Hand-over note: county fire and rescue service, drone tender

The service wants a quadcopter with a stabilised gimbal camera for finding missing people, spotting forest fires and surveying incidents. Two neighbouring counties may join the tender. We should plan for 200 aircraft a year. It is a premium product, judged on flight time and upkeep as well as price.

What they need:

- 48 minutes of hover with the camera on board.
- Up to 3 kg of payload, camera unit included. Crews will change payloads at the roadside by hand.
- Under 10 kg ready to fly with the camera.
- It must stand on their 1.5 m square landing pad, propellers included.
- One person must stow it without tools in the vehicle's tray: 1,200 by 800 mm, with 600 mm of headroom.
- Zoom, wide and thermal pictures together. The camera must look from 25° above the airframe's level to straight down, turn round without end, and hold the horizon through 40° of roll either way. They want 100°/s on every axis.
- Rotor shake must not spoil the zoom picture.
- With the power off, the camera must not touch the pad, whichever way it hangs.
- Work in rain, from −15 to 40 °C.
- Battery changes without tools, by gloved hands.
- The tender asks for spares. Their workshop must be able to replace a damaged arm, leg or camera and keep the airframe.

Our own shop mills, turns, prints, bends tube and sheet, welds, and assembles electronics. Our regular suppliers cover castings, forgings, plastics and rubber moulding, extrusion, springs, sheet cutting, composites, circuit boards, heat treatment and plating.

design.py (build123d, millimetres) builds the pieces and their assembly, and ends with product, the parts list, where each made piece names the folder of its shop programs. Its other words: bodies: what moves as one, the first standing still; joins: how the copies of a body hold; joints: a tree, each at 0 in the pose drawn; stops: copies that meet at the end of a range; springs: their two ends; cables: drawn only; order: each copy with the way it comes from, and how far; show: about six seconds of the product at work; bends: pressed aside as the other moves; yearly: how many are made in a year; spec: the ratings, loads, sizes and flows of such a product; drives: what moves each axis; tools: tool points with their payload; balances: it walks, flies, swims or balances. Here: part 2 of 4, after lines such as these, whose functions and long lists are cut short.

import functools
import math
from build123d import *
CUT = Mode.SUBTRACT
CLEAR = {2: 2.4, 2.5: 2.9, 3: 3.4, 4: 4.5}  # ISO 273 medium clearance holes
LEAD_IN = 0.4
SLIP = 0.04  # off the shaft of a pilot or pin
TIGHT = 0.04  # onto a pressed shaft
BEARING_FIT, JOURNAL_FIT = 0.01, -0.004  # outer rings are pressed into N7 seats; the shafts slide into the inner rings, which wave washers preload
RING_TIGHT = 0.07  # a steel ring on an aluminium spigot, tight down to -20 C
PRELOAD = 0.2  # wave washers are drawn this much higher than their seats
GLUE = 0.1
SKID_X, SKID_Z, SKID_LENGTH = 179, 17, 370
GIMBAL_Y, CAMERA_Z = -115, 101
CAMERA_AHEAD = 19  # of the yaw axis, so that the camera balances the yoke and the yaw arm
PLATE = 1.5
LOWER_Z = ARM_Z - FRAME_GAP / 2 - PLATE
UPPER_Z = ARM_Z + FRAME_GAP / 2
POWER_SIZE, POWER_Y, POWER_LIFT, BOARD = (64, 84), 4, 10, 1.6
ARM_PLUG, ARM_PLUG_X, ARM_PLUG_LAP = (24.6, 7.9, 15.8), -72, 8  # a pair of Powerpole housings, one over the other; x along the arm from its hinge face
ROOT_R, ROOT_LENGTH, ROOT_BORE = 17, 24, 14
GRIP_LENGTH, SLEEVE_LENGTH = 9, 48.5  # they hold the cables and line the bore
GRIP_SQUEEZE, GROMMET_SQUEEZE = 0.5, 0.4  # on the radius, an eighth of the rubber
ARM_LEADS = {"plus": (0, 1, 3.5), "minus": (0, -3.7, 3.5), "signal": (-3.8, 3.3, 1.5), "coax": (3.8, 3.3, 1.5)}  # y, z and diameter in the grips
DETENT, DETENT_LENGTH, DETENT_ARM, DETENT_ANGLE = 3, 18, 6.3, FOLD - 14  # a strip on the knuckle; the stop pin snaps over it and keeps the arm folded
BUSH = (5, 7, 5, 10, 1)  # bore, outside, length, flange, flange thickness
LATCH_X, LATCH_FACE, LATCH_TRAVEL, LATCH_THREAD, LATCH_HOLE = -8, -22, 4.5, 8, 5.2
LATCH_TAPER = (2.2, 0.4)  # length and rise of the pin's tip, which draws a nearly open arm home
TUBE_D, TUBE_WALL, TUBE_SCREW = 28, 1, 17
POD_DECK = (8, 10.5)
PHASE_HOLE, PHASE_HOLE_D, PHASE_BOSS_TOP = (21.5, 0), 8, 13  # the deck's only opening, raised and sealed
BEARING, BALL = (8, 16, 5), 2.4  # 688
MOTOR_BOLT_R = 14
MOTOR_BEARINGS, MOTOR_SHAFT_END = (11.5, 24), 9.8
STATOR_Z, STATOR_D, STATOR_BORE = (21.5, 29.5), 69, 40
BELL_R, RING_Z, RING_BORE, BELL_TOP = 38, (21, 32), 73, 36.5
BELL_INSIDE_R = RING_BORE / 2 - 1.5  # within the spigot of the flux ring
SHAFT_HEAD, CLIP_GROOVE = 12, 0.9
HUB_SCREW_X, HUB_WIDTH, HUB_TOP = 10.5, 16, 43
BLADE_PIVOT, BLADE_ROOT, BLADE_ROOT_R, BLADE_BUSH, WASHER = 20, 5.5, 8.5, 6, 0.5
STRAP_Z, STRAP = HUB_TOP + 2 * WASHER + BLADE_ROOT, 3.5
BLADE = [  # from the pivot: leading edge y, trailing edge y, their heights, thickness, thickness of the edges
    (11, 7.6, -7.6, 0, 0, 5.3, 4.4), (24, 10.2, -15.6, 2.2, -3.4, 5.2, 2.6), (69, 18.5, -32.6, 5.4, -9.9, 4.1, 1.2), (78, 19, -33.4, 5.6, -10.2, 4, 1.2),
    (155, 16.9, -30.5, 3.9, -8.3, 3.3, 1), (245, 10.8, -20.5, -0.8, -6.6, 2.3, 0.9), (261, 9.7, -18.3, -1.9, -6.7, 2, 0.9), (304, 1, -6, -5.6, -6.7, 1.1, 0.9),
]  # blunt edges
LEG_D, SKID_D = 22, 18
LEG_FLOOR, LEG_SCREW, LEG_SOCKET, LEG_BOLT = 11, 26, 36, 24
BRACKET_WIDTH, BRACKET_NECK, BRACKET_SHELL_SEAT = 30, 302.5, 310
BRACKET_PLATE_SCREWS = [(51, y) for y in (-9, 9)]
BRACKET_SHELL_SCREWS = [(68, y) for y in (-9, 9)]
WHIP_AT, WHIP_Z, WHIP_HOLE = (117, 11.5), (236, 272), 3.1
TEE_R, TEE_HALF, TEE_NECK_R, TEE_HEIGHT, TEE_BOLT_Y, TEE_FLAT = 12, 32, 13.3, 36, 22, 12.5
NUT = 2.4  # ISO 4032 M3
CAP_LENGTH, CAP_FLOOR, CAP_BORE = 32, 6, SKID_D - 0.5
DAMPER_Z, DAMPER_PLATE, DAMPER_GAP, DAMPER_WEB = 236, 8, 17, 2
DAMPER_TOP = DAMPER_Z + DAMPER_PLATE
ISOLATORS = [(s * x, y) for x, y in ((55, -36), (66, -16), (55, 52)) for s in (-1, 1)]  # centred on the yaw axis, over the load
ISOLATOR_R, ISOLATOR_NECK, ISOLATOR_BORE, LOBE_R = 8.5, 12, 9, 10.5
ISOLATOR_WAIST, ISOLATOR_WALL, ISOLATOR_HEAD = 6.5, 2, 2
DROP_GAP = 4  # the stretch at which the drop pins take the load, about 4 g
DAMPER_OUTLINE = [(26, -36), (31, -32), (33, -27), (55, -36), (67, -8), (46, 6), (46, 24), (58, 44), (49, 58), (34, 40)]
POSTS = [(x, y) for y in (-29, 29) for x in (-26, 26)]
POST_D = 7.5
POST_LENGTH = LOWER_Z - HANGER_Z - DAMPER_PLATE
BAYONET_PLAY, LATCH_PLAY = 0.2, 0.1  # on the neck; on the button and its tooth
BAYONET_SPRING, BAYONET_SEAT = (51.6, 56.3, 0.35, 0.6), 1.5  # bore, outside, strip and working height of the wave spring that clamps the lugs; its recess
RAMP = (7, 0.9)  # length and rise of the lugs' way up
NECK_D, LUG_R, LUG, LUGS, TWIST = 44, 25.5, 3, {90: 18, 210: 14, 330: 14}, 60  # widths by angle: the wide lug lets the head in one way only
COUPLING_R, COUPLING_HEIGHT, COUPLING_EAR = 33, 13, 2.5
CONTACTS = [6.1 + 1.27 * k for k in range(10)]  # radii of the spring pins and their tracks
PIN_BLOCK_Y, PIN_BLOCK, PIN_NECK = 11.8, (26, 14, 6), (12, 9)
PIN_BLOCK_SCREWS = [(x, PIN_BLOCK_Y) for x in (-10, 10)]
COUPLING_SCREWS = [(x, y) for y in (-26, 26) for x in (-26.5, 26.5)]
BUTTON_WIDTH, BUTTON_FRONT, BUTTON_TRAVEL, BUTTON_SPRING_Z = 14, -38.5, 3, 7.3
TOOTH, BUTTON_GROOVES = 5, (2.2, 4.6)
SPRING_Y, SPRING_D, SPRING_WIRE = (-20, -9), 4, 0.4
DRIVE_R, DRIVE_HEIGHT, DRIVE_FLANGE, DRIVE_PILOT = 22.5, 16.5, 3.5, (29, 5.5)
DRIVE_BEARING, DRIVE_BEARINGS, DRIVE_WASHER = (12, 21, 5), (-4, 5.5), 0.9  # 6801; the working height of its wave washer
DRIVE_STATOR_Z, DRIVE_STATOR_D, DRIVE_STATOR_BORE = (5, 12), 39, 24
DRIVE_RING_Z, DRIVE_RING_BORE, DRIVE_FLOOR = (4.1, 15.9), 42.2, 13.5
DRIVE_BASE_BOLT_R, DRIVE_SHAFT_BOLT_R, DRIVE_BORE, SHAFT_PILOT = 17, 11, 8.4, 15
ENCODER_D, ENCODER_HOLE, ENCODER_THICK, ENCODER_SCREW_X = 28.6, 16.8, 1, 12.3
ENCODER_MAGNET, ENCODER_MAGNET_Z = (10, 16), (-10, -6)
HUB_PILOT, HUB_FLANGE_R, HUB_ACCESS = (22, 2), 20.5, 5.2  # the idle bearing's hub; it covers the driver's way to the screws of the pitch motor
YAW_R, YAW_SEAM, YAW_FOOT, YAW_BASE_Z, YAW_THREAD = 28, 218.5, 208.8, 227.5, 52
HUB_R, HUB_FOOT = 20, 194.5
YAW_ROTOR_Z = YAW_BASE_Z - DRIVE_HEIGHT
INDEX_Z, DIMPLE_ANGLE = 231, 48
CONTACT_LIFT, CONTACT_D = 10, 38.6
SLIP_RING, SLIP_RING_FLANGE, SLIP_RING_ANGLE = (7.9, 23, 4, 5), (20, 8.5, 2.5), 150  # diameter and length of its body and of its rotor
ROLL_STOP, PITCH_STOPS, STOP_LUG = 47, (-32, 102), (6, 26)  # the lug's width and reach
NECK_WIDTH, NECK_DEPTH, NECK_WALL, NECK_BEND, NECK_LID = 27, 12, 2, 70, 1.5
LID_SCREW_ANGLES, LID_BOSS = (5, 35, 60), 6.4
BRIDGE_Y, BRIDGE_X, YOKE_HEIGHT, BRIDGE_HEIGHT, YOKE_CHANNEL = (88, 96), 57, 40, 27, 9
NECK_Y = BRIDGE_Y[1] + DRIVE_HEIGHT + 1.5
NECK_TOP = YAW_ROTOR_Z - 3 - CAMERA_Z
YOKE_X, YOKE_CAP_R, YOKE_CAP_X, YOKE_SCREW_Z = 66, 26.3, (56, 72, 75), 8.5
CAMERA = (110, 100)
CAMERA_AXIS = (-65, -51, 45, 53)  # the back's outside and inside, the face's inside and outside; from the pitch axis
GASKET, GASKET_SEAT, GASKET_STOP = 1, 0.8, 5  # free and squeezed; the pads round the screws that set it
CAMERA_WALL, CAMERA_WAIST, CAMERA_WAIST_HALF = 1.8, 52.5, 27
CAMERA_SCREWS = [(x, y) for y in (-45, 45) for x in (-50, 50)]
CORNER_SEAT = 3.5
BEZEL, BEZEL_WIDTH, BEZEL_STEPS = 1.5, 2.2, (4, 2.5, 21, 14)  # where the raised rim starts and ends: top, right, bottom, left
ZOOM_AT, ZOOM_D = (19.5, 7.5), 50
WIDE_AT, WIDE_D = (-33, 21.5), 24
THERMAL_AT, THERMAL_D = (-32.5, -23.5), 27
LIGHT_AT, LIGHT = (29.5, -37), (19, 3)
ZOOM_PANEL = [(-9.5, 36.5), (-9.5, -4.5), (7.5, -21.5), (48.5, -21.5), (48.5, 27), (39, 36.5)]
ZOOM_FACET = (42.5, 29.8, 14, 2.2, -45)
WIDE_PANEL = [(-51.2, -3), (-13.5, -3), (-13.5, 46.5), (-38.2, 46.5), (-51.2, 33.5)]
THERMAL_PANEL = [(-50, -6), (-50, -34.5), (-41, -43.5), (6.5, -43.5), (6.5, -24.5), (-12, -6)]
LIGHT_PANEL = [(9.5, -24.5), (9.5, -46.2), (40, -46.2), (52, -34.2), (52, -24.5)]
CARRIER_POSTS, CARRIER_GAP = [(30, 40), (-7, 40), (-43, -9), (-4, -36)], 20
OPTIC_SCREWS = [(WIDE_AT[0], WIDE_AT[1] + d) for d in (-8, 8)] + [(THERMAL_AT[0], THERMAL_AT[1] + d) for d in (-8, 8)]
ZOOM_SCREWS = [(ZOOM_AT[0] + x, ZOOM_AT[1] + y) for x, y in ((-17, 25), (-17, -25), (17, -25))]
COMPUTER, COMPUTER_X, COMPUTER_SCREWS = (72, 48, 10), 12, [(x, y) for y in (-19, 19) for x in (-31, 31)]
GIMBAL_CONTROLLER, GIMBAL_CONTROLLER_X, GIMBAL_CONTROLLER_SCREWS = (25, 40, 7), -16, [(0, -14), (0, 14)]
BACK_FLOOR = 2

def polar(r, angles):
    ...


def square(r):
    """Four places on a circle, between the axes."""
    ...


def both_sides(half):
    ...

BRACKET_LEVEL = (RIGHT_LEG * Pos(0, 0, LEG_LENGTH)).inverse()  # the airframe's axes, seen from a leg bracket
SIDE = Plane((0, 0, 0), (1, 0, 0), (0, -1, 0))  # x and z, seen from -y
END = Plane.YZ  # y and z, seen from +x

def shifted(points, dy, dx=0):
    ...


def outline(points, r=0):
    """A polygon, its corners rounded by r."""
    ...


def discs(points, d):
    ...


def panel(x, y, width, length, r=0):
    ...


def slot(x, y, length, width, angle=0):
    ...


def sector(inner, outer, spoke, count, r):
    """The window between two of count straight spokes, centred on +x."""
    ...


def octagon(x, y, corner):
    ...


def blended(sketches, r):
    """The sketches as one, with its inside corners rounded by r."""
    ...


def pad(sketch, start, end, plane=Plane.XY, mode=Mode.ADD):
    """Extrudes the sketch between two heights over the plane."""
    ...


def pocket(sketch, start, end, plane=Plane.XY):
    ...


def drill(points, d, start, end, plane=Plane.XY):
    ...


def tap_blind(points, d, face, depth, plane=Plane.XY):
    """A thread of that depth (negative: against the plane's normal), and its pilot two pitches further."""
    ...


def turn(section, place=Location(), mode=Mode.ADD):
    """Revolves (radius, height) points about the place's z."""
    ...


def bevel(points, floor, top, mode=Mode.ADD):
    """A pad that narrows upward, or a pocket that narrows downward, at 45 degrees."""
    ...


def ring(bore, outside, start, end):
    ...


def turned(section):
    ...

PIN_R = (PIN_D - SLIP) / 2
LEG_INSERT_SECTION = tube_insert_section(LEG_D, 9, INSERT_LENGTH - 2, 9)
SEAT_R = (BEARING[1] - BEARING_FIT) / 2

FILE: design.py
MOTOR_BASE_SECTION = [
    (SEAT_R + LEAD_IN, POD_DECK[1]), (17.5, POD_DECK[1]), (21, 19), (21, STATOR_Z[0]), ((STATOR_BORE - SLIP) / 2, STATOR_Z[0]), ((STATOR_BORE - SLIP) / 2, STATOR_Z[1] - LEAD_IN),
    (STATOR_BORE / 2 - LEAD_IN, STATOR_Z[1]), (SEAT_R + LEAD_IN, STATOR_Z[1]), (SEAT_R, STATOR_Z[1] - LEAD_IN), (SEAT_R, MOTOR_BEARINGS[1]), (7, MOTOR_BEARINGS[1]),
    (7, MOTOR_BEARINGS[0] + BEARING[2]), (SEAT_R, MOTOR_BEARINGS[0] + BEARING[2]), (SEAT_R, POD_DECK[1] + LEAD_IN)]


def make_motor_base():
    with BuildPart() as part:
        turn(MOTOR_BASE_SECTION)
        for angle in range(0, 360, 90):
            pocket(Rot(0, 0, angle) * sector(10.5, 18, 7, 4, 2.6), POD_DECK[1], STATOR_Z[1])
            pocket(Rot(0, 0, angle) * panel(20, 0, 12, 10), POD_DECK[1], 17)
        tap_blind(square(MOTOR_BOLT_R), 3, POD_DECK[1], 7)
    return part.part


def flux_ring_section(bore, r, z):
    return [(bore / 2 + 0.3, z[0]), (r - 0.3, z[0]), (r, z[0] + 0.3), (r, z[1]), (bore / 2, z[1]), (bore / 2, z[0] + 0.3)]


FLUX_RING_SECTION = flux_ring_section(RING_BORE, BELL_R, RING_Z)


def make_flux_ring():
    return turned(FLUX_RING_SECTION)


BELL_SECTION = [
    (4, STATOR_Z[1]), (5.2, STATOR_Z[1]), (5.2, 31), (14, 31), (16.5, 33.5), (BELL_INSIDE_R, 33.5), (BELL_INSIDE_R, STATOR_Z[1]), ((RING_BORE + RING_TIGHT) / 2 - 0.3, STATOR_Z[1]),
    ((RING_BORE + RING_TIGHT) / 2, STATOR_Z[1] + 0.3), ((RING_BORE + RING_TIGHT) / 2, RING_Z[1]), (BELL_R, RING_Z[1]), (BELL_R, RING_Z[1] + 1.2), (35.5, BELL_TOP), (4 + LEAD_IN, BELL_TOP), (4, BELL_TOP - LEAD_IN)]
HUB_SCREWS = [(-HUB_SCREW_X, 0), (HUB_SCREW_X, 0)]


def make_motor_bell():
    with BuildPart() as part:
        turn(BELL_SECTION)
        for angle in range(30, 360, 60):
            pocket(Rot(0, 0, angle) * sector(17, 32.5, 6, 6, 3.2), STATOR_Z[1], BELL_TOP)
        drill(HUB_SCREWS, 3, STATOR_Z[1], BELL_TOP)
    return part.part


JOURNAL_R, CLIP_Z = (BEARING[0] + JOURNAL_FIT) / 2, MOTOR_BEARINGS[0]
MOTOR_SHAFT_SECTION = [  # groove for DIN 471 8; pressed into the bell up to its head
    (0, MOTOR_SHAFT_END), (JOURNAL_R - 0.3, MOTOR_SHAFT_END), (JOURNAL_R, MOTOR_SHAFT_END + 0.3), (JOURNAL_R, CLIP_Z - CLIP_GROOVE), (3.8, CLIP_Z - CLIP_GROOVE), (3.8, CLIP_Z), (JOURNAL_R, CLIP_Z),
    (JOURNAL_R, STATOR_Z[1]), ((BEARING[0] + TIGHT) / 2, STATOR_Z[1] + 0.3), ((BEARING[0] + TIGHT) / 2, BELL_TOP), ((SHAFT_HEAD - SLIP) / 2, BELL_TOP), ((SHAFT_HEAD - SLIP) / 2, BELL_TOP + 1.7),
    ((SHAFT_HEAD - SLIP) / 2 - 0.3, BELL_TOP + 2), (0, BELL_TOP + 2)]


def make_motor_shaft():
    return turned(MOTOR_SHAFT_SECTION)


BLADE_PIVOTS = [(-BLADE_PIVOT, 0), (BLADE_PIVOT, 0)]


def make_propeller_hub():
    with BuildPart() as part:
        pad(slot(0, 0, 2 * BLADE_PIVOT + HUB_WIDTH, HUB_WIDTH), BELL_TOP, HUB_TOP)
        drill([(0, 0)], SHAFT_HEAD, BELL_TOP, HUB_TOP)
        drill(HUB_SCREWS, CLEAR[3], BELL_TOP, HUB_TOP)
        drill(HUB_SCREWS, 6, HUB_TOP - 3, HUB_TOP)
        drill(BLADE_PIVOTS, 4, BELL_TOP, HUB_TOP)
    return part.part


def make_hub_strap():
    with BuildPart() as part:
        pad(slot(0, 0, 2 * BLADE_PIVOT + HUB_WIDTH, HUB_WIDTH), 0, STRAP)
        chamfer(part.edges().group_by(Axis.Z)[-1], 1)
        drill(BLADE_PIVOTS, CLEAR[4], 0, STRAP)
        drill([*HUB_SCREWS, (0, 0)], 6.5, 0, STRAP)
    return part.part


BLADE_BUSH_SECTION = ring(4.2, BLADE_BUSH - 0.1, HUB_TOP, STRAP_Z)


def make_blade_bush():
    return turned(BLADE_BUSH_SECTION)


def blade_line(row, face):
    """Points across the blade from leading to trailing edge: its back (face 1), its mean line (0) or its underside (-1)."""
    x, lead, trail, lead_z, trail_z, thick, edge = row
    camber = 0.035 * (lead - trail) * min((x - BLADE[0][0]) / 40, 1)
    fullness = ((0, 0), (0.06, 0.5), (0.17, 0.86), (0.33, 1), (0.55, 0.84), (0.78, 0.47), (1, 0))
    return [Vector(x, lead + t * (trail - lead), lead_z + t * (trail_z - lead_z) + 4 * camber * t * (1 - t) + face * (edge + f * (thick - edge)) / 2) for t, f in fullness]


def aerofoil(row):
    back, under = blade_line(row, 1), blade_line(row, -1)
    return Face(Wire([Edge.make_spline(back), Edge.make_line(back[-1], under[-1]), Edge.make_spline(under[::-1]), Edge.make_line(under[0], back[0])]))


def make_ccw_blade():
    with BuildPart() as part:
        loft([aerofoil(row) for row in BLADE])
        with BuildSketch() as root:
            Circle(BLADE_ROOT_R)
            with Locations((6, 0)):
                RectangleRounded(12, 16.4, 1.5)
            split(bisect_by=END.offset(0.2 - BLADE_ROOT_R))  # a flat for the gate
        extrude(root.sketch, BLADE_ROOT / 2, both=True, taper=1.5)
        drill([(0, 0)], BLADE_BUSH, -BLADE_ROOT, BLADE_ROOT)
    return part.part


def make_cw_blade():
    with BuildPart() as part:
        add(mirror(make_ccw_blade(), Plane.XZ, mode=Mode.PRIVATE))
    return part.part


# Legs


def make_leg_bracket():
    level_side, level_top = Plane(BRACKET_LEVEL * SIDE.location), Plane(BRACKET_LEVEL)
    half, floor = BRACKET_WIDTH / 2, LOWER_Z + PLATE
    with BuildPart() as part:
        turn([(0, 0), (12.5, 0), (13.5, 1), (13.5, 10), (0, 10)])
        body = outline([(-14, 10), (14, 10), (14, 43), (8, 50), (-6, 50), (-14, 44)])
        lug = SIDE.location.inverse() * level_side.location * outline([(106, WHIP_Z[1]), (120, WHIP_Z[1]), (120, WHIP_Z[1] + 4.5), (103, WHIP_Z[1] + 10)])
        pad(blended([body, lug], 2), -half, half, SIDE)
        pad(outline([(44, floor), (84, floor), (84, BRACKET_NECK), (61, BRACKET_NECK), (58, UPPER_Z), (44, UPPER_Z)]), -half, half, level_side)
        drill([(0, 0)], LEG_D + GLUE, 0, LEG_SOCKET)
        drill([(0, LEG_BOLT)], CLEAR[4], 0, half, SIDE)
        drill([(0, LEG_BOLT)], 4, -half, 0, SIDE)
        drill(BRACKET_PLATE_SCREWS + BRACKET_SHELL_SCREWS, 3, floor, UPPER_Z, level_top)
        drill([(WHIP_AT[0], s * WHIP_AT[1]) for s in (-1, 1)], WHIP_HOLE, WHIP_Z[1], WHIP_Z[1] + 10, level_top)
    return part.part


def make_leg_insert():
    with BuildPart() as part:
        turn(LEG_INSERT_SECTION)
        drill([(0, LEG_SCREW - LEG_FLOOR)], 3, -LEG_D / 2, LEG_D / 2, END)
    return part.part


def make_tee_fitting():
    bolts = [(-TEE_BOLT_Y, 0), (TEE_BOLT_Y, 0)]
    with BuildPart() as part:
        pad(discs([(0, 0)], 2 * TEE_R), -TEE_HALF, TEE_HALF, SIDE)
        pad(discs([(0, 0)], 2 * TEE_NECK_R), 0, TEE_HEIGHT)
        with Locations((0, 0, 0)):
            Cone(TEE_R - 3, TEE_NECK_R, 6, align=(Align.CENTER, Align.CENTER, Align.MAX))
        pad(outline(both_sides([(26, 10), (26, TEE_R), (TEE_NECK_R, 22), (12, 22)])), -1, 1, END)
        pad(discs(bolts, 9), -TEE_FLAT, TEE_FLAT, END)
        for y, z in bolts:
            pocket(Pos(y, z) * hexagon(5.8), -TEE_FLAT, NUT - TEE_FLAT, END)
        drill([(0, 0)], SKID_D + 0.3, -TEE_HALF, TEE_HALF, SIDE)
        drill([(0, 0)], LEG_D + 0.3, LEG_FLOOR, TEE_HEIGHT)
        drill([*bolts, (0, LEG_SCREW)], CLEAR[3], -TEE_NECK_R, TEE_NECK_R, END)
        for s in (-1, 1):
            drill([(0, LEG_SCREW)], 6.2, s * 13, s * 15, END)
    return part.part


def make_skid_plug():  # the skid's bolts clamp through it
    with BuildPart() as part:
        pad(discs([(0, 0)], SKID_D - 2 * TUBE_WALL - 0.3), -TEE_HALF, TEE_HALF, SIDE)
        chamfer(part.edges().filter_by(GeomType.CIRCLE), 0.8)
        drill([(-TEE_BOLT_Y, 0), (TEE_BOLT_Y, 0)], CLEAR[3], -SKID_D, SKID_D, END)
    return part.part


def make_skid_cap():
    r = SKID_Z
    with BuildPart() as part:
        turn([(0, 0), (13, 0), (r - 0.5, 6), (r - 0.5, 12), (r - 2.5, 14), (r - 2.5, 17), (r, 19), (r, 25), (12.5, CAP_LENGTH), (CAP_BORE / 2, CAP_LENGTH), (CAP_BORE / 2, CAP_FLOOR), (0, CAP_FLOOR)])
        fillet(part.edges().filter_by(GeomType.CIRCLE).filter_by(lambda e: e.radius > 12), 1.2)
    return part.part


# Damper and coupling


def damper_outline():
    pairs = [slot((a[0] + b[0]) / 2, (a[1] + b[1]) / 2, math.dist(a, b) + 2 * LOBE_R, 2 * LOBE_R, math.degrees(math.atan2(b[1] - a[1], b[0] - a[0]))) for a, b in zip(ISOLATORS[:2], ISOLATORS[2:4])]
    return blended([outline(both_sides(DAMPER_OUTLINE)), *pairs, discs(ISOLATORS[4:], 2 * LOBE_R)], 2.6)


def damper_windows(start, end):
    for s in (-1, 1):
        pocket(outline([(s * x, y) for x, y in ((37, -22), (47, -25), (55, -20), (54, -5), (42, 2), (37, 0))], 2.6), start, end)
        pocket(panel(s * 39.5, 17, 6, 22, 2.6), start, end)


def make_hanger_plate():
    with BuildPart() as part:
        pad(damper_outline(), 0, DAMPER_PLATE)
        drill(ISOLATORS, ISOLATOR_NECK, 0, DAMPER_PLATE)
        drill(ISOLATORS, 2 * ISOLATOR_R, DAMPER_WEB, DAMPER_PLATE)
        damper_windows(0, DAMPER_PLATE)
        pocket(outline(octagon(32, 32, 15), 4), 0, DAMPER_PLATE - DAMPER_WEB)
        pocket(panel(0, 3, 18, 36, 4), 0, DAMPER_PLATE)
        drill(POSTS, CLEAR[3], 0, DAMPER_PLATE)
        drill(POSTS, 6.2, 0, DAMPER_PLATE - DAMPER_WEB)
    return part.part


def make_damper_plate():
    with BuildPart() as part:
        pad(damper_outline(), 0, DAMPER_PLATE)
        drill(ISOLATORS, ISOLATOR_NECK, 0, DAMPER_PLATE)
        drill(ISOLATORS, 2 * ISOLATOR_R, 0, DAMPER_PLATE - DAMPER_WEB)
        damper_windows(0, DAMPER_PLATE)
        drill([(0, 0)], NECK_D, 0, DAMPER_PLATE)
        drill([(0, 0)], BAYONET_SPRING[1] + 0.1, 0, BAYONET_SEAT)
        for angle, width in LUGS.items():  # the lugs' way in, and their ramps
            way_in, edge, (length, rise) = Rot(0, 0, angle + TWIST), -width / 2 - 1, RAMP
            pocket(way_in * panel(LUG_R - 4, 0, 9.4, width + 2, 2.6), 0, DAMPER_PLATE)
            ramp = outline([(edge - length, DAMPER_PLATE), (edge + 3, DAMPER_PLATE), (edge + 3, DAMPER_PLATE - rise * (length + 3) / length)])
            pocket(ramp, 12, LUG_R + 0.7, Plane(way_in * END.location))
        drill(COUPLING_SCREWS, 3, 0, DAMPER_PLATE)
    return part.part


def make_isolator():
    neck, bore, bead, top = ISOLATOR_NECK / 2, ISOLATOR_BORE / 2, DAMPER_GAP / 3, DAMPER_GAP + DAMPER_WEB
    with BuildPart() as part:
        with BuildSketch(SIDE):
            with BuildLine():
                for end, web, tip in ((0, -DAMPER_WEB, -DAMPER_WEB - ISOLATOR_HEAD), (DAMPER_GAP, top, top + ISOLATOR_HEAD)):
                    Polyline((ISOLATOR_WAIST, end), (neck, end), (neck, web), (ISOLATOR_R - 0.5, web), (neck + 0.8, tip), (bore, tip), (bore, end))
                for k in range(3):
                    ThreePointArc((ISOLATOR_WAIST, k * bead), (ISOLATOR_R, (k + 0.5) * bead), (ISOLATOR_WAIST, (k + 1) * bead))
                    waist = lambda j: (ISOLATOR_WAIST - ISOLATOR_WALL if 0 < j < 3 else bore, j * bead)
                    ThreePointArc(waist(k), (ISOLATOR_R - ISOLATOR_WALL, (k + 0.5) * bead), waist(k + 1))
            make_face()
        revolve(axis=Axis.Z)
    return part.part


POST_SECTION = [(1.5, 0), (POST_D / 2 - 0.3, 0), (POST_D / 2, 0.3), (POST_D / 2, POST_LENGTH - 0.3), (POST_D / 2 - 0.3, POST_LENGTH), (1.5, POST_LENGTH)]


def make_damper_post():
    return turned(POST_SECTION)


def make_coupling_cover():
    roof, front = COUPLING_HEIGHT - 2, -36
    with BuildSketch() as room:
        Circle(COUPLING_R - 3)
        add(Rot(0, 0, 210) * panel(25.8, -LUGS[210] / 2 - 2.6, 9, 5), mode=CUT)  # the twist ends here, with the tooth at its notch
        fillet(room.vertices().filter_by(lambda v: v.X < 0 and math.hypot(v.X, v.Y) > COUPLING_R - 3.1), 1.6)
    with BuildPart() as part:
        pad(discs([(0, 0)], 2 * COUPLING_R), 0, COUPLING_HEIGHT)
        pad(panel(0, front + 6, 22, 12, 1), 0, COUPLING_HEIGHT - 1)
        for x, y in COUPLING_SCREWS:
            pad(slot(0.88 * x, 0.88 * y, 17, 8, math.degrees(math.atan2(y, x))), 0, COUPLING_EAR)
        pocket(room.sketch, 0, roof)
        pad(panel(0, SPRING_Y[1] + 6, BUTTON_WIDTH + 4, 12, 3), 4.5, roof)  # the spring's abutment
        pocket(panel(0, -30, BUTTON_WIDTH + LATCH_PLAY, 8, 1.5), 0, roof)
        pocket(panel(0, front, BUTTON_WIDTH + LATCH_PLAY, 10), 0, 7)
        pocket(panel(0, PIN_BLOCK_Y, PIN_NECK[0] + 0.2, PIN_NECK[1] + 0.2, 1.6), roof, COUPLING_HEIGHT)
        drill(PIN_BLOCK_SCREWS, CLEAR[2.5], roof, COUPLING_HEIGHT)
        drill(COUPLING_SCREWS, CLEAR[3], 0, COUPLING_EAR)
    return part.part


def make_release_button():
    roof, tooth = COUPLING_HEIGHT - 2.2, NECK_D / 2 - 0.3  # pressed, the tooth clears the head's bore by 0.7
    with BuildPart() as part:
        pad(outline([(BUTTON_FRONT, 0), (-29.5, 0), (-29.5, LUG + 0.5), (-tooth, LUG + 0.5), (-tooth, 0.6), (2.5 - tooth, 0.6), (2.5 - tooth, LUG + 0.5),
                     (SPRING_Y[1] - BUTTON_TRAVEL, LUG + 0.5), (SPRING_Y[1] - BUTTON_TRAVEL, roof), (-34, roof), (-34, 6.8), (BUTTON_FRONT, 6.8)]), -BUTTON_WIDTH / 2, BUTTON_WIDTH / 2, END)
        for s in (-1, 1):  # the tooth is narrower than the button
            pocket(panel(s * (TOOTH / 2 + 3.5), -tooth, 7, 10), 0, LUG + 0.5)
            pocket(outline([(s * 7, -34), (s * 5.5, -34), (s * 7, -32.5)]), 6.8, roof)
        for z in BUTTON_GROOVES:
            pocket(panel(0, z, BUTTON_WIDTH, 1.1), -BUTTON_FRONT - 0.4, -BUTTON_FRONT, SIDE)
        drill([(0, BUTTON_SPRING_Z)], 4.3, -SPRING_Y[0], -SPRING_Y[1], SIDE)
    return part.part


# Gimbal motor

PILOT_R, DRIVE_SEAT_R, DRIVE_WEB_R = (DRIVE_PILOT[0] - SLIP) / 2, (DRIVE_BEARING[1] - BEARING_FIT) / 2, 9.5
DRIVE_BASE_SECTION = [
    (DRIVE_SEAT_R + LEAD_IN, -DRIVE_PILOT[1]), (PILOT_R - LEAD_IN, -DRIVE_PILOT[1]), (PILOT_R, LEAD_IN - DRIVE_PILOT[1]), (PILOT_R, 0), (DRIVE_R, 0), (DRIVE_R, DRIVE_FLANGE), (12.8, DRIVE_FLANGE),
    (12.8, DRIVE_STATOR_Z[0]), ((DRIVE_STATOR_BORE - SLIP) / 2, DRIVE_STATOR_Z[0]), ((DRIVE_STATOR_BORE - SLIP) / 2, DRIVE_STATOR_Z[1] - 0.3), (DRIVE_STATOR_BORE / 2 - 0.3, DRIVE_STATOR_Z[1]),
    (DRIVE_SEAT_R + 0.3, DRIVE_STATOR_Z[1]), (DRIVE_SEAT_R, DRIVE_STATOR_Z[1] - 0.3), (DRIVE_SEAT_R, DRIVE_BEARINGS[1]), (DRIVE_WEB_R, DRIVE_BEARINGS[1]),
    (DRIVE_WEB_R, DRIVE_BEARINGS[0] + DRIVE_BEARING[2]), (DRIVE_SEAT_R, DRIVE_BEARINGS[0] + DRIVE_BEARING[2]), (DRIVE_SEAT_R, LEAD_IN - DRIVE_PILOT[1])]
ENCODER_SCREWS = [(-ENCODER_SCREW_X, 0), (ENCODER_SCREW_X, 0)]
LEAD_SLOT = (0, -13.9, 5, 3.6)  # the stator's lead and its plug pass here
ENCODER_PLUG = (11.3, 238)  # radius and angle on the board


def make_drive_base():
    with BuildPart() as part:
        turn(DRIVE_BASE_SECTION)
        drill(square(DRIVE_BASE_BOLT_R), 2.5, 0, DRIVE_FLANGE)
        tap_blind(ENCODER_SCREWS, 2, -DRIVE_PILOT[1], 3.8)
        pocket(panel(*LEAD_SLOT, 1.6), -DRIVE_PILOT[1], DRIVE_STATOR_Z[0])
    return part.part


DRIVE_JOURNAL_R, DRIVE_SHOULDER = (DRIVE_BEARING[0] + JOURNAL_FIT) / 2, DRIVE_BEARINGS[1] + DRIVE_BEARING[2] + DRIVE_WASHER
DRIVE_GROOVE = (11.5, DRIVE_BEARINGS[0] - 1.1, DRIVE_BEARINGS[0])  # for DIN 471 12


def flanged_shaft(end, journal, rim):
    """A hollow shaft in one piece with its flange and pilot: the journal's points from the end up, and those of the flange's rim."""
    bore, pilot, top = DRIVE_BORE / 2, (SHAFT_PILOT - SLIP) / 2, DRIVE_HEIGHT + 1.2
    return [(bore, end + 0.3), (bore + 0.3, end), *journal, (DRIVE_JOURNAL_R, DRIVE_SHOULDER), (8, DRIVE_SHOULDER), (8, DRIVE_FLOOR), *rim,
            (pilot, DRIVE_HEIGHT), (pilot, top - 0.3), (pilot - 0.3, top), (bore + 1, top), (bore, top - 1)]


MAGNET_SEAT_R, SPIGOT_R = (ENCODER_MAGNET[0] - SLIP) / 2, (DRIVE_RING_BORE + RING_TIGHT) / 2
DRIVE_SHAFT_SECTION = flanged_shaft(
    ENCODER_MAGNET_Z[0],
    [(MAGNET_SEAT_R, ENCODER_MAGNET_Z[0]), (MAGNET_SEAT_R, ENCODER_MAGNET_Z[1]), (DRIVE_JOURNAL_R - 0.3, ENCODER_MAGNET_Z[1]), (DRIVE_JOURNAL_R, ENCODER_MAGNET_Z[1] + 0.3),
     (DRIVE_JOURNAL_R, DRIVE_GROOVE[1]), (DRIVE_GROOVE[0] / 2, DRIVE_GROOVE[1]), (DRIVE_GROOVE[0] / 2, DRIVE_GROOVE[2]), (DRIVE_JOURNAL_R, DRIVE_GROOVE[2])],
    [(SPIGOT_R - 0.3, DRIVE_FLOOR), (SPIGOT_R, DRIVE_FLOOR + 0.3), (SPIGOT_R, DRIVE_RING_Z[1]), (DRIVE_R, DRIVE_RING_Z[1]), (DRIVE_R, DRIVE_HEIGHT)])
STUB_END = DRIVE_BEARINGS[1] - 1
PITCH_STUB_SECTION = flanged_shaft(STUB_END, [(DRIVE_JOURNAL_R - LEAD_IN, STUB_END), (DRIVE_JOURNAL_R, STUB_END + LEAD_IN)], [(14, DRIVE_FLOOR), (14, DRIVE_HEIGHT)])


def tapped_flange(section):
    with BuildPart() as part:
        turn(section)
        drill(square(DRIVE_SHAFT_BOLT_R), 2.5, DRIVE_FLOOR, DRIVE_HEIGHT)
    return part.part


def make_drive_shaft():
    return tapped_flange(DRIVE_SHAFT_SECTION)


def make_pitch_stub():  # it floats in the idle bearing
    return tapped_flange(PITCH_STUB_SECTION)


DRIVE_RING_SECTION = flux_ring_section(DRIVE_RING_BORE, DRIVE_R, DRIVE_RING_Z)


def make_drive_flux_ring():
    return turned(DRIVE_RING_SECTION)


HUB_FACE, HUB_END, HUB_PILOT_R = DRIVE_BEARINGS[1], DRIVE_BEARINGS[1] + DRIVE_BEARING[2], (HUB_PILOT[0] - SLIP) / 2
PITCH_HUB_SECTION = [  # turned as far out as its stop lug reaches
    (DRIVE_WEB_R, -HUB_PILOT[1]), (HUB_PILOT_R - LEAD_IN, -HUB_PILOT[1]), (HUB_PILOT_R, LEAD_IN - HUB_PILOT[1]), (HUB_PILOT_R, 0), (STOP_LUG[1], 0), (STOP_LUG[1], HUB_FACE), (12.5, HUB_FACE),
    (12.5, HUB_END), (DRIVE_SEAT_R + LEAD_IN, HUB_END), (DRIVE_SEAT_R, HUB_END - LEAD_IN), (DRIVE_SEAT_R, HUB_FACE), (DRIVE_WEB_R, HUB_FACE)]
PITCH_HUB_SCREWS = polar(DRIVE_BASE_BOLT_R, range(0, 360, 90))


def make_pitch_hub():
    lug = Rot(0, 0, 90 - sum(PITCH_STOPS) / 2) * panel(STOP_LUG[1], 0, STOP_LUG[1], STOP_LUG[0])
    with BuildSketch() as waste:
        Circle(STOP_LUG[1] + 1)
        add(blended([discs([(0, 0)], 2 * HUB_FLANGE_R), lug], 2.6), mode=CUT)
    with BuildPart() as part:
        turn(PITCH_HUB_SECTION)
        pocket(waste.sketch, 0, HUB_FACE)
        drill(PITCH_HUB_SCREWS, CLEAR[2.5], 0, HUB_FACE)
    return part.part


def make_encoder_board():
    with BuildPart() as part:
        turn(ring(ENCODER_HOLE, ENCODER_D, 0, ENCODER_THICK))
        drill(ENCODER_SCREWS, 2.2, 0, ENCODER_THICK)
        pocket(panel(0, -LEAD_SLOT[1], *LEAD_SLOT[2:], 1.6), 0, ENCODER_THICK)
    return part.part


# Gimbal

HEAD_TOP, HEAD_FLOOR, HEAD_BORE = DAMPER_TOP + LUG, YAW_BASE_Z + 3.5, 19.6
HEAD_NECK_R, HEAD_SHOULDER = (NECK_D - BAYONET_PLAY) / 2, DAMPER_Z + BAYONET_SEAT - BAYONET_SPRING[3]
HEAD_THREAD_Z = YAW_SEAM - 5
YAW_HEAD_SECTION = [
    (DRIVE_R + 0.8, HEAD_THREAD_Z), (YAW_THREAD / 2 - 0.7, HEAD_THREAD_Z), (YAW_THREAD / 2, HEAD_THREAD_Z + 0.7), (YAW_THREAD / 2, YAW_SEAM - 1.6), (25.2, YAW_SEAM - 1.6), (25.2, YAW_SEAM),
    (YAW_R - 0.3, YAW_SEAM), (YAW_R, YAW_SEAM + 0.3), (YAW_R, HEAD_SHOULDER - 0.3), (YAW_R - 0.3, HEAD_SHOULDER), (HEAD_NECK_R, HEAD_SHOULDER), (HEAD_NECK_R, DAMPER_TOP), (LUG_R, DAMPER_TOP),
    (LUG_R, HEAD_TOP - 0.5), (LUG_R - 0.5, HEAD_TOP), (HEAD_BORE, HEAD_TOP), (HEAD_BORE, HEAD_FLOOR), (DRIVE_PILOT[0] / 2, HEAD_FLOOR), (DRIVE_PILOT[0] / 2, YAW_BASE_Z), (DRIVE_R + 0.8, YAW_BASE_Z)]
CONTACT_POSTS, CONTACT_Z = [(-17, 0), (17, 0)], HEAD_FLOOR + CONTACT_LIFT
SLIP_RING_SCREWS = polar(7.5, (SLIP_RING_ANGLE, SLIP_RING_ANGLE + 180))
CONTACT_PLUG = (14.2, SLIP_RING_ANGLE + 90)  # radius and angle, under the board

def make_yaw_head():
    with BuildSketch() as gaps:
        Circle(LUG_R + 1)
        Circle(HEAD_NECK_R, mode=CUT)
        for angle, width in LUGS.items():
            add(Rot(0, 0, angle) * panel(LUG_R, 0, 16, width), mode=CUT)
        with Locations((0, -NECK_D / 2)):
            Rectangle(TOOTH + LATCH_PLAY, 8)  # the notch of the release button
    with BuildPart() as part:
        turn(YAW_HEAD_SECTION)
        pocket(gaps.sketch, DAMPER_TOP, HEAD_TOP)
        drill(square(DRIVE_BASE_BOLT_R), CLEAR[2.5], YAW_BASE_Z, HEAD_FLOOR)
        drill(CONTACT_POSTS, 2.5, YAW_BASE_Z, HEAD_FLOOR)
        for d, depth in ((6, 0.6), (3, 1.2)):  # the index mark, and a dimple beside it
            drill([(0, INDEX_Z)], d, YAW_R - depth, YAW_R, SIDE)
        drill([(0, INDEX_Z)], 2.4, YAW_R - 0.6, YAW_R, Plane(Rot(0, 0, DIMPLE_ANGLE) * SIDE.location))
    return part.part


def make_contact_board():
    with BuildPart() as part:
        pad(discs([(0, 0)], CONTACT_D), 0, BOARD)
        drill(CONTACT_POSTS, 2.7, 0, BOARD)
        drill(SLIP_RING_SCREWS, 2.2, 0, BOARD)
    return part.part


SLEEVE_RELIEF = (YAW_FOOT + 1.3, YAW_FOOT + 3.3)
YAW_SLEEVE_SECTION = [
    (HUB_R + 0.5, YAW_FOOT), (YAW_R - 0.8, YAW_FOOT), (YAW_R, YAW_FOOT + 0.8), (YAW_R, YAW_SEAM - 0.3), (YAW_R - 0.3, YAW_SEAM), (YAW_THREAD / 2, YAW_SEAM),
    (YAW_THREAD / 2, SLEEVE_RELIEF[1]), (YAW_THREAD / 2 + 0.2, SLEEVE_RELIEF[1]), (YAW_THREAD / 2 + 0.2, SLEEVE_RELIEF[0]), (HUB_R + 0.5, SLEEVE_RELIEF[0])]


def make_yaw_sleeve():
    return turned(YAW_SLEEVE_SECTION)


YAW_HUB_SECTION = [(0, HUB_FOOT), (HUB_R - 0.6, HUB_FOOT), (HUB_R, HUB_FOOT + 0.6), (HUB_R, YAW_ROTOR_Z), (0, YAW_ROTOR_Z)]
NECK_FRONT = -14.4


def make_yaw_hub():
    with BuildPart() as part:
        turn(YAW_HUB_SECTION)
        pocket(panel(0, NECK_FRONT + 24.8, NECK_WIDTH + 0.3, 50, 3.2), HUB_FOOT, CAMERA_Z + NECK_TOP)
        drill([(0, 0)], SHAFT_PILOT, HUB_FOOT, YAW_ROTOR_Z)
        drill(square(DRIVE_SHAFT_BOLT_R), CLEAR[2.5], HUB_FOOT, YAW_ROTOR_Z)
    return part.part


NECK_BEND_AT = (NECK_Y - NECK_BEND, NECK_TOP - NECK_DEPTH - NECK_BEND)
LID_SCREWS = shifted(polar(NECK_BEND + NECK_DEPTH + 0.5, LID_SCREW_ANGLES), NECK_BEND_AT[1], NECK_BEND_AT[0])
LID_COUNTERSINK = 4.5  # ISO 10642 M2


def neck_outline(wall):
    """The yaw arm from the side (y, z from the camera's centre), drawn in by wall; the outside has the bosses of the lid's screws."""
    inner, outer = NECK_BEND + wall, NECK_BEND + NECK_DEPTH - wall
    y, z = NECK_BEND_AT
    front, foot = CAMERA_AHEAD + NECK_FRONT + 0.8 * wall, wall - 17
    with BuildSketch() as sketch:
        with BuildLine():
            CenterArc((y, z), inner, 0, 90)
            CenterArc((y, z), outer, 0, 90)
            Polyline((y, z + inner), (front, z + inner), (front, z + outer), (y, z + outer))
            Polyline((y + inner, z), (y + inner, foot), (y + outer, foot), (y + outer, z))
        make_face()
        if wall:
            fillet(sketch.vertices().filter_by(lambda v: v.X < y - 1 or v.Y < z - 1), 2.6)
        else:
            add(discs(LID_SCREWS, LID_BOSS))
            fillet(sketch.vertices().filter_by(lambda v: abs(math.dist((v.X, v.Y), (y, z)) - outer) < 0.01 and min(math.dist((v.X, v.Y), p) for p in LID_SCREWS) < LID_BOSS / 2 + 0.01), 2.6)
    return sketch.sketch


def make_yaw_arm():
    half, back, front = NECK_WIDTH / 2, NECK_Y + NECK_DEPTH, CAMERA_AHEAD + NECK_FRONT
    rotor, yaw_screws = BRIDGE_Y[1] + DRIVE_HEIGHT, shifted(square(DRIVE_SHAFT_BOLT_R), CAMERA_AHEAD)
    with BuildPart() as part:
        pad(neck_outline(0), -half, half - NECK_LID, END)
        pad(outline([(rotor, -17), (NECK_Y + 1, -17), (NECK_Y + 1, 21), (rotor, 14)]), -half, half - NECK_LID, END)
        pocket(neck_outline(NECK_WALL), NECK_WALL - half, half, END)  # cable way
        for s in (-1, 1):
            pocket(outline([(s * half, front), (s * (half - 2.2), front), (s * half, front + 2.2)]), NECK_TOP - NECK_DEPTH, NECK_TOP)
        drill(yaw_screws, CLEAR[2.5], NECK_TOP - NECK_WALL, NECK_TOP)
        drill(yaw_screws, 5, NECK_TOP - NECK_DEPTH, NECK_TOP - NECK_DEPTH + NECK_WALL)
        drill([(0, CAMERA_AHEAD)], 9, NECK_TOP - NECK_WALL, NECK_TOP)
        drill(square(DRIVE_SHAFT_BOLT_R), CLEAR[2.5], -NECK_Y - NECK_WALL, -rotor, SIDE)
        drill(square(DRIVE_SHAFT_BOLT_R), 5, -back, NECK_WALL - back, SIDE)
        drill([(0, 0)], SHAFT_PILOT, -NECK_Y - NECK_WALL, -rotor, SIDE)
        tap_blind(LID_SCREWS, 2, half - NECK_LID, -4.5, END)
    return part.part


def make_yaw_arm_lid():  # its front end lies in the hub
    with BuildPart() as part:
        pad(neck_outline(0), 0, NECK_LID)
        pocket(panel(CAMERA_AHEAD + NECK_FRONT, NECK_TOP, 8, 40), 0, NECK_LID)
        with Locations(*((x, y, NECK_LID) for x, y in LID_SCREWS)):
            CounterSinkHole(CLEAR[2] / 2, LID_COUNTERSINK / 2, counter_sink_angle=90)
    return part.part


def make_yoke_bridge():
    front, back = -BRIDGE_Y[0], -BRIDGE_Y[1]
    with BuildPart() as part:
        pad(panel(0, 0, 2 * BRIDGE_X, BRIDGE_HEIGHT), back, front, SIDE)
        pad(discs([(0, 0)], 2 * DRIVE_R + 6), back - DRIVE_HEIGHT - 3.5, front, SIDE)
        drill([(0, 0)], 2 * DRIVE_R + 2, back - DRIVE_HEIGHT - 3.5, back, SIDE)
        for angle in (-ROLL_STOP, 0, ROLL_STOP):  # the ends of this gap stop on the sides of the yaw arm
            pocket(Rot(0, 0, angle) * panel(0, DRIVE_R, NECK_WIDTH, DRIVE_R), back - DRIVE_HEIGHT - 3.5, back - DRIVE_HEIGHT + 1.5, SIDE)
        drill([(0, 0)], 2 * DRIVE_R, back + 3, front, SIDE)
        pocket(panel(0, 0, 2 * BRIDGE_X - 22, BRIDGE_HEIGHT - 5, 4), back + 3, front, SIDE)
        pocket(panel(0, 0, 2 * BRIDGE_X, YOKE_CHANNEL), back + 3, front, SIDE)
        drill([(0, 0)], DRIVE_PILOT[0], back, front, SIDE)
        drill(square(DRIVE_BASE_BOLT_R), CLEAR[2.5], back, front, SIDE)
        for s in (-1, 1):
            tap_blind([(sum(BRIDGE_Y) / 2, z) for z in (-YOKE_SCREW_Z, YOKE_SCREW_Z)], 3, s * BRIDGE_X, -s * 7, END)
    return part.part


CAP_SCREWS = [(0, -19), (0, 19)]


def make_yoke_arm():
    inner, face, _ = YOKE_CAP_X
    rotor = CAMERA_WAIST + DRIVE_HEIGHT
    screws = [(sum(BRIDGE_Y) / 2, z) for z in (-YOKE_SCREW_Z, YOKE_SCREW_Z)]
    swing = (PITCH_STOPS[1] - PITCH_STOPS[0]) / 2
    apex = -STOP_LUG[0] / 2 / math.sin(math.radians(swing))
    with BuildSketch() as stop_gap:  # the lug of the pitch hub swings between its ends
        Circle(STOP_LUG[1] + 1)
        add(outline([(apex, 0), *shifted(polar(60, (-swing, 0, swing)), 0, apex)]), mode=Mode.INTERSECT)
    with BuildPart() as part:
        pad(outline([(0, -YOKE_HEIGHT / 2), (BRIDGE_Y[1], -BRIDGE_HEIGHT / 2), (BRIDGE_Y[1], BRIDGE_HEIGHT / 2), (0, YOKE_HEIGHT / 2)]), BRIDGE_X, YOKE_X, END)
        pad(discs([(0, 0)], 2 * YOKE_CAP_R), inner, face, END)
        pad(panel(24, 0, 32, 9, 3), YOKE_X, face, END)  # over the cable way
        drill([(0, 0)], 2 * DRIVE_R + 2, inner, rotor, END)
        pocket(outline([(29, -14.5), (85, -10.8), (85, 10.8), (29, 14.5)], 4), BRIDGE_X, YOKE_X - 2, END)
        pocket(panel(84, 0, 16, YOKE_CHANNEL, 3), BRIDGE_X, YOKE_X - 2, END)
        pocket(slot(27, 0, 21, 5.6), inner, face - 1, END)
        pocket(slot(11, 0, 22, 5.6), inner, face, END)
        pocket(stop_gap.sketch, inner, inner + 3, END)
        drill([(0, 0)], SHAFT_PILOT, inner, face, END)
        drill(square(DRIVE_SHAFT_BOLT_R), CLEAR[2.5], inner, face, END)
        drill(CAP_SCREWS, 2, rotor, face, END)
        drill(screws, CLEAR[3], BRIDGE_X, YOKE_X, END)
        drill(screws, 6.2, BRIDGE_X + 6, YOKE_X, END)
    return part.part


YOKE_CAP_SECTION = [(0, 2), (15, 2), (15, 0), (YOKE_CAP_R, 0), (YOKE_CAP_R, 0.5), (YOKE_CAP_R - 2.5, YOKE_CAP_X[2] - YOKE_CAP_X[1]), (0, YOKE_CAP_X[2] - YOKE_CAP_X[1])]


def make_yoke_cap():
    with BuildPart() as part:
        turn(YOKE_CAP_SECTION)
        drill(CAP_SCREWS, CLEAR[2], 0, 3)
        drill(CAP_SCREWS, 4.2, 1, 3)
    return part.part


# Camera: x to the right, y up, z along the line of sight from the pitch axis


def housing_section():
    x, y, waist, half, wall = CAMERA[0] / 2, CAMERA[1] / 2, CAMERA_WAIST, CAMERA_WAIST_HALF, CAMERA_WALL
    quarter = [(waist + 0.5, half), (x, half + 2), (x, y), (0, y)]
    inside = [(waist - 2.5, half + 1), (x - wall, half + 4.2), (x - wall, y - 9), (x - 9, y - 9), (x - 9, y - wall), (0, y - wall)]
    whole = lambda q: both_sides([(a, -b) for a, b in q[-2::-1]] + q[:-1])
    with BuildSketch() as sketch:
        add(outline(whole(quarter)))
        fillet(sketch.vertices().filter_by(lambda v: abs(v.Y) > y - 1), 4)
        add(outline(whole(inside), 1.5), mode=CUT)
    return sketch.sketch


HOUSING_Z = (CAMERA_AXIS[1] + GASKET_SEAT, CAMERA_AXIS[2] - GASKET_SEAT)


def make_camera_housing():
    back, front = HOUSING_Z
    with BuildPart() as part:
        pad(housing_section(), back, front)
        for s in (-1, 1):  # spot faces set the width between the motor and the idle hub
            drill([(0, 0)], 2 * STOP_LUG[1] + 1, s * CAMERA_WAIST, s * (CAMERA_WAIST + 1), END)
        drill([(0, 0)], DRIVE_PILOT[0], -CAMERA_WAIST, 0, END)
        drill(square(DRIVE_BASE_BOLT_R), CLEAR[2.5], -CAMERA_WAIST, 0, END)
        drill([(0, 0)], HUB_PILOT[0], 0, CAMERA_WAIST, END)
        drill(square(DRIVE_BASE_BOLT_R), HUB_ACCESS, 0, CAMERA_WAIST, END)
        drill(PITCH_HUB_SCREWS, 2.5, 0, CAMERA_WAIST, END)
        tap_blind(CAMERA_SCREWS, 2.5, front, -7)
        tap_blind(CAMERA_SCREWS, 2.5, back, 7)
    return part.part


def make_camera_gasket():
    with BuildPart() as part:
        pad(housing_section(), 0, GASKET)
        drill(CAMERA_SCREWS, GASKET_STOP + 0.2, 0, GASKET)
    return part.part


def bezel_gap():
    """The field within the raised rim of the face; it runs out over the edge where the rim is low."""
    (top, right, bottom, left), far = BEZEL_STEPS, 65
    x, y, corner = CAMERA[0] / 2 - BEZEL_WIDTH, CAMERA[1] / 2 - BEZEL_WIDTH, 13.8
    return [(top, far), (top, y), (x - corner, y), (x, y - corner), (x, right), (far, right), (far, -far), (bottom, -far), (bottom, -y), (corner - x, -y), (-x, corner - y), (-x, left), (-far, left), (-far, far)]


def make_camera_face():
    back, front = CAMERA_AXIS[2:]
    x, y = CAMERA[0] / 2, CAMERA[1] / 2
    with BuildPart() as part:
        pad(panel(0, 0, *CAMERA, 4), back, back + CORNER_SEAT)
        pad(discs(CAMERA_SCREWS, GASKET_STOP), back - GASKET_SEAT, back)
        pad(outline(octagon(x, y, 15)), back, front + BEZEL - 0.6)
        bevel(octagon(x, y, 15), front + BEZEL - 0.6, front + BEZEL)
        bevel(bezel_gap(), front, front + BEZEL, CUT)
        for points, depth in ((ZOOM_PANEL, 0.6), (THERMAL_PANEL, 1), (WIDE_PANEL, 3), (LIGHT_PANEL, 3)):
            bevel(points, front - depth, front, CUT)
        turn([(0, front - 0.6), (ZOOM_D / 2 + 1.2, front - 0.6), (ZOOM_D / 2 + 0.6, front), (0, front)], Pos(*ZOOM_AT, 0))
        for at, d, floor, edge in ((ZOOM_AT, ZOOM_D, front, 0.3), (WIDE_AT, WIDE_D, front - 3, 1), (THERMAL_AT, THERMAL_D, front - 1, 2.5)):
            turn([(0, back), (d / 2 + 0.6, back), (d / 2, back + 0.6), (d / 2, floor - edge), (d / 2 + edge, floor), (0, floor)], Pos(*at, 0), CUT)
        pocket(slot(*ZOOM_FACET), front - 1.4, front)
        pocket(slot(*LIGHT_AT, LIGHT[0] + 4, LIGHT[1] + 4), front - 4, front)
        pocket(slot(*LIGHT_AT, LIGHT[0] + 0.2, LIGHT[1] + 0.2), back, front)
        drill(CAMERA_SCREWS, CLEAR[2.5], back - GASKET_SEAT, front)
        tap_blind(CARRIER_POSTS, 2.5, back, 4.7)
    return part.part


def make_camera_back():
    back, front = CAMERA_AXIS[:2]
    x, y = CAMERA[0] / 2, CAMERA[1] / 2
    with BuildPart() as part:
        pad(panel(0, 0, *CAMERA, 4), front - CORNER_SEAT, front)
        pad(outline(octagon(x, y, 15)), back + 2.5, front)
        extrude(Plane.XY.offset(back + 2.5) * outline(octagon(x, y, 15)), -2.5, taper=45)
        pocket(outline(octagon(x - 4.5, y - 3, 14), 4), back + BACK_FLOOR, front)
        pad(discs(CAMERA_SCREWS, GASKET_STOP), front, front + GASKET_SEAT)
        drill(CAMERA_SCREWS + shifted(COMPUTER_SCREWS, 0, COMPUTER_X), CLEAR[2.5], back, front + GASKET_SEAT)
    return part.part


def make_optics_carrier():
    with BuildPart() as part:
        pad(outline([(-47.5, -36), (-40, -42), (40, -42), (48, -36), (48, 36), (40, 44), (-40, 44), (-47.5, 36)], 3), 0, PLATE)
        drill([ZOOM_AT], ZOOM_D + 0.4, 0, PLATE)
        drill(CARRIER_POSTS + OPTIC_SCREWS + ZOOM_SCREWS + shifted(GIMBAL_CONTROLLER_SCREWS, 0, GIMBAL_CONTROLLER_X), CLEAR[2.5], 0, PLATE)
        drill([WIDE_AT, THERMAL_AT], 7, 0, PLATE)
        pocket(panel(24, -33, 28, 10, 3), 0, PLATE)
    return part.part


# Bought parts


def make_screw(head, d, length):
    """ISO 7380 button heads, ISO 4762 cap heads, and pan heads that cut their own thread."""
    r, high, key = {("button", 2.5): (2.35, 1.4, 1.5), ("button", 3): (2.85, 1.65, 2), ("button", 4): (3.8, 2.2, 2.5), ("cap", 2): (1.9, 2, 1.5),
                    ("cap", 3): (2.75, 3, 2.5), ("cap", 4): (3.5, 4, 3), ("pan", 2.9): (2.75, 2.4, 2)}[head, d]
    crown = [(r, 0.9 * high), (0.9 * r, high)] if head == "cap" else [(r, 0.15 * high), (0.9 * r, 0.45 * high), (0.45 * r + 0.2, high)]
    tip = (0.3, 0.8 * d) if head == "pan" else (0.38 * d, 0.12 * d)
    with BuildPart() as part:
        turn([(0, -length), (tip[0], -length), (d / 2, tip[1] - length), (d / 2, 0), (r, 0), *crown, (0, high)])
        pocket(hexagon(key), 0.4 * high, high)
    return part.part


def make_countersunk_screw():  # ISO 10642 M2 x 5
    with BuildPart() as part:
        turn([(0, -5), (0.8, -5), (1, -4.8), (1, 1 - LID_COUNTERSINK / 2), (LID_COUNTERSINK / 2, 0), (0, 0)])
        pocket(hexagon(1.3), -0.8, 0)
    return part.part


def hexagon(flats):
    return outline(polar(flats / math.sqrt(3), range(0, 360, 60)))


def make_standoff(d, flats, length, stud=0):
    with BuildPart() as part:
        pad(hexagon(flats), 0, length)
        drill([(0, 0)], d, max(length - 6, 2) if stud else 0, length)
        if stud:
            pad(discs([(0, 0)], d), -stud, 0)
    return part.part


def make_nut():
    with BuildPart() as part:
        pad(hexagon(5.5), 0, NUT)
        drill([(0, 0)], 3, 0, NUT)
    return part.part


def make_clinch_nut():
    return turned([(1.5, -0.9), (2.1, -0.9), (2.1, 0), (3.15, 0), (3.15, 1.5), (1.5, 1.5)])


def make_thumb_screw():  # its neck lets the thread draw back into the door
    return turned([(0, -13.5), (1.2, -13.5), (1.5, -13.2), (1.5, -8.5), (1.1, -8.5), (1.1, 0), (5.5, 0), (6, 0.5), (6, 9.5), (5.5, 10), (0, 10)])


def make_wave_washer(bore, outside, strip, height, waves):
    angles = [k * 45 / waves for k in range(8 * waves)]
    rise = [(height + PRELOAD - strip) * (1 - math.cos(math.radians(waves * a))) / 2 for a in angles]
    rims = [Edge.make_spline([Vector(x, y, z) for (x, y), z in zip(polar(d / 2, angles), rise)], periodic=True) for d in (bore, outside)]
    with BuildPart() as part:
        extrude(Face.make_surface_from_curves(*rims), strip, dir=(0, 0, 1))
    return part.part


def make_inner_ring(bore, outside, width):
    pitch = (bore + outside) / 2
    with BuildPart() as part:
        turn(ring(bore, pitch - 1.5, 0, width))
        with Locations((0, 0, width / 2)):
            Torus(pitch / 2, BALL / 2 + 0.02, mode=CUT)
    return part.part


def make_outer_ring(bore, outside, width):  # with its balls and its sunk shields
    pitch = (bore + outside) / 2
    with BuildPart() as part:
        turn(ring(pitch - 1.1, outside, 0, width))
        for z in (0, width - 0.3):
            turn(ring(0, pitch + 1.9, z, z + 0.3), mode=CUT)
        with Locations((0, 0, width / 2)):
            Torus(pitch / 2, BALL / 2)
    return part.part


def make_clip(groove, outside, thick, gap):
    with BuildPart() as part:
        turn(ring(groove, outside, 0, thick))
        pocket(panel(outside / 2, 0, outside, gap), 0, thick)
    return part.part


def make_seal(bore, cord):
    with BuildPart() as part:
        Torus((bore + cord) / 2, cord / 2)
    return part.part


def make_detent():
    with BuildPart() as part:
        pad(discs([(0, 0)], DETENT), -DETENT_LENGTH / 2, DETENT_LENGTH / 2)
        pad(panel(0, -DETENT / 4, DETENT, DETENT / 2), -DETENT_LENGTH / 2, DETENT_LENGTH / 2)
    return part.part


def make_hinge_bush():
    bore, outside, length, flange, thick = BUSH
    r = (outside + TIGHT) / 2
    return turned([(bore / 2, thick - length), (r - 0.3, thick - length), (r, thick - length + 0.5), (r, 0), (flange / 2, 0), (flange / 2, thick), (bore / 2, thick)])


def make_cable_grip():  # slit, so that it goes on over leads that have their plugs
    with BuildPart() as part:
        pad(discs([(0, 0)], ROOT_BORE + 2 * GRIP_SQUEEZE), 0, GRIP_LENGTH, END)
        for y, z, d in ARM_LEADS.values():
            drill([(y, z)], d + 0.4, 0, GRIP_LENGTH, END)
            pocket(Pos(y, z) * Rot(0, 0, math.degrees(math.atan2(z, y))) * panel(4, 0, 8, 0.2), 0, GRIP_LENGTH, END)
    return part.part


PHASE_LEADS = polar(1.8, (240, 0, 120))


def make_phase_grommet():
    r = PHASE_HOLE_D / 2 + GROMMET_SQUEEZE
    with BuildPart() as part:
        turn([(0, POD_DECK[0]), (r, POD_DECK[0]), (r, PHASE_BOSS_TOP), (4.8, PHASE_BOSS_TOP), (4.8, PHASE_BOSS_TOP + 1), (0, PHASE_BOSS_TOP + 1)])
        drill(PHASE_LEADS, 2, POD_DECK[0], PHASE_BOSS_TOP + 1)
    return part.part


def make_arm_connector(upper):  # each half laps the other
    length, width, height = ARM_PLUG
    with BuildPart() as part:
        pad(panel(0, height / 2, width, height, 0.8), 0, length, END)
        for pole in (0, 1):
            pocket(panel(0, (pole + 0.25 + 0.5 * upper) * height / 2, width, height / 4), length - ARM_PLUG_LAP, length, END)
    return part.part


def make_edge_trim():
    with BuildPart() as part:
        pad(panel(0.75, PLATE / 2, 3.5, PLATE + 1.6, 0.6), -7, 7, END)
        pocket(panel(2, PLATE / 2, 4, PLATE), -7, 7, END)
    return part.part


def make_pin_block():  # z from the underside of the cover's roof
    reach = DAMPER_TOP + COUPLING_HEIGHT - 2 - CONTACT_Z - BOARD
    with BuildPart() as part:
        pad(panel(0, PIN_BLOCK_Y, *PIN_BLOCK[:2], 2), -PIN_BLOCK[2], 0)
        pad(panel(0, PIN_BLOCK_Y, *PIN_NECK, 1.6), 0, 4)
        pad(panel(0, PIN_BLOCK_Y, 3, PIN_BLOCK[1] - 0.6), 2.5 - reach, 0)
        pad(discs([(0, r) for r in CONTACTS], 0.7), -reach, 0)
        drill(PIN_BLOCK_SCREWS, 2.5, -PIN_BLOCK[2], 0)
    return part.part


def make_slip_ring():  # z from the underside of the contact board
    with BuildPart() as part:
        pad(slot(0, 0, *SLIP_RING_FLANGE[:2], SLIP_RING_ANGLE), -SLIP_RING_FLANGE[2], 0)
        pad(discs([(0, 0)], SLIP_RING[0]), -SLIP_RING[1], 0)
        drill([(0, 0)], SLIP_RING[2] + 0.1, -SLIP_RING[1], 10 - SLIP_RING[1])
        drill(SLIP_RING_SCREWS, 2, -SLIP_RING_FLANGE[2], 0)
    return part.part


RETAINER_Z = -DAMPER_WEB - ISOLATOR_HEAD - DROP_GAP - 0.8


def make_drop_pin():
    top, plug = DAMPER_GAP + DAMPER_WEB + ISOLATOR_HEAD, ISOLATOR_BORE / 2 + 0.1
    return turned([(0, RETAINER_Z - 0.4), (1.3, RETAINER_Z - 0.4), (1.5, RETAINER_Z), (1.5, DAMPER_GAP - 2), (plug, DAMPER_GAP), (plug, top), (7.5, top), (7.5, top + 1), (0, top + 1)])


def make_latch_body():  # z outward from the root's side
    return turned([(2.5, -5), (LATCH_THREAD / 2, -5), (LATCH_THREAD / 2, 0), (6, 0), (6, 4), (5, 4), (5, 11), (2.5, 11)])


def make_latch_knob():
    section = [(0, -10), (PIN_R - LATCH_TAPER[1], -10), (PIN_R, LATCH_TAPER[0] - 10), (PIN_R, 11), (5.1, 11), (5.1, 5), (6.8, 5), (8, 7), (8, 11.5), (0, 11.5)]
    with BuildPart() as part:
        turn(section)
        with BuildSketch(SIDE):
            with Locations((0, 11.5)):
                Ellipse(8, 4.5)
                Rectangle(8, 4.5, align=(Align.MIN, Align.MIN), mode=Mode.INTERSECT)
        revolve(axis=Axis.Z)
    return part.part
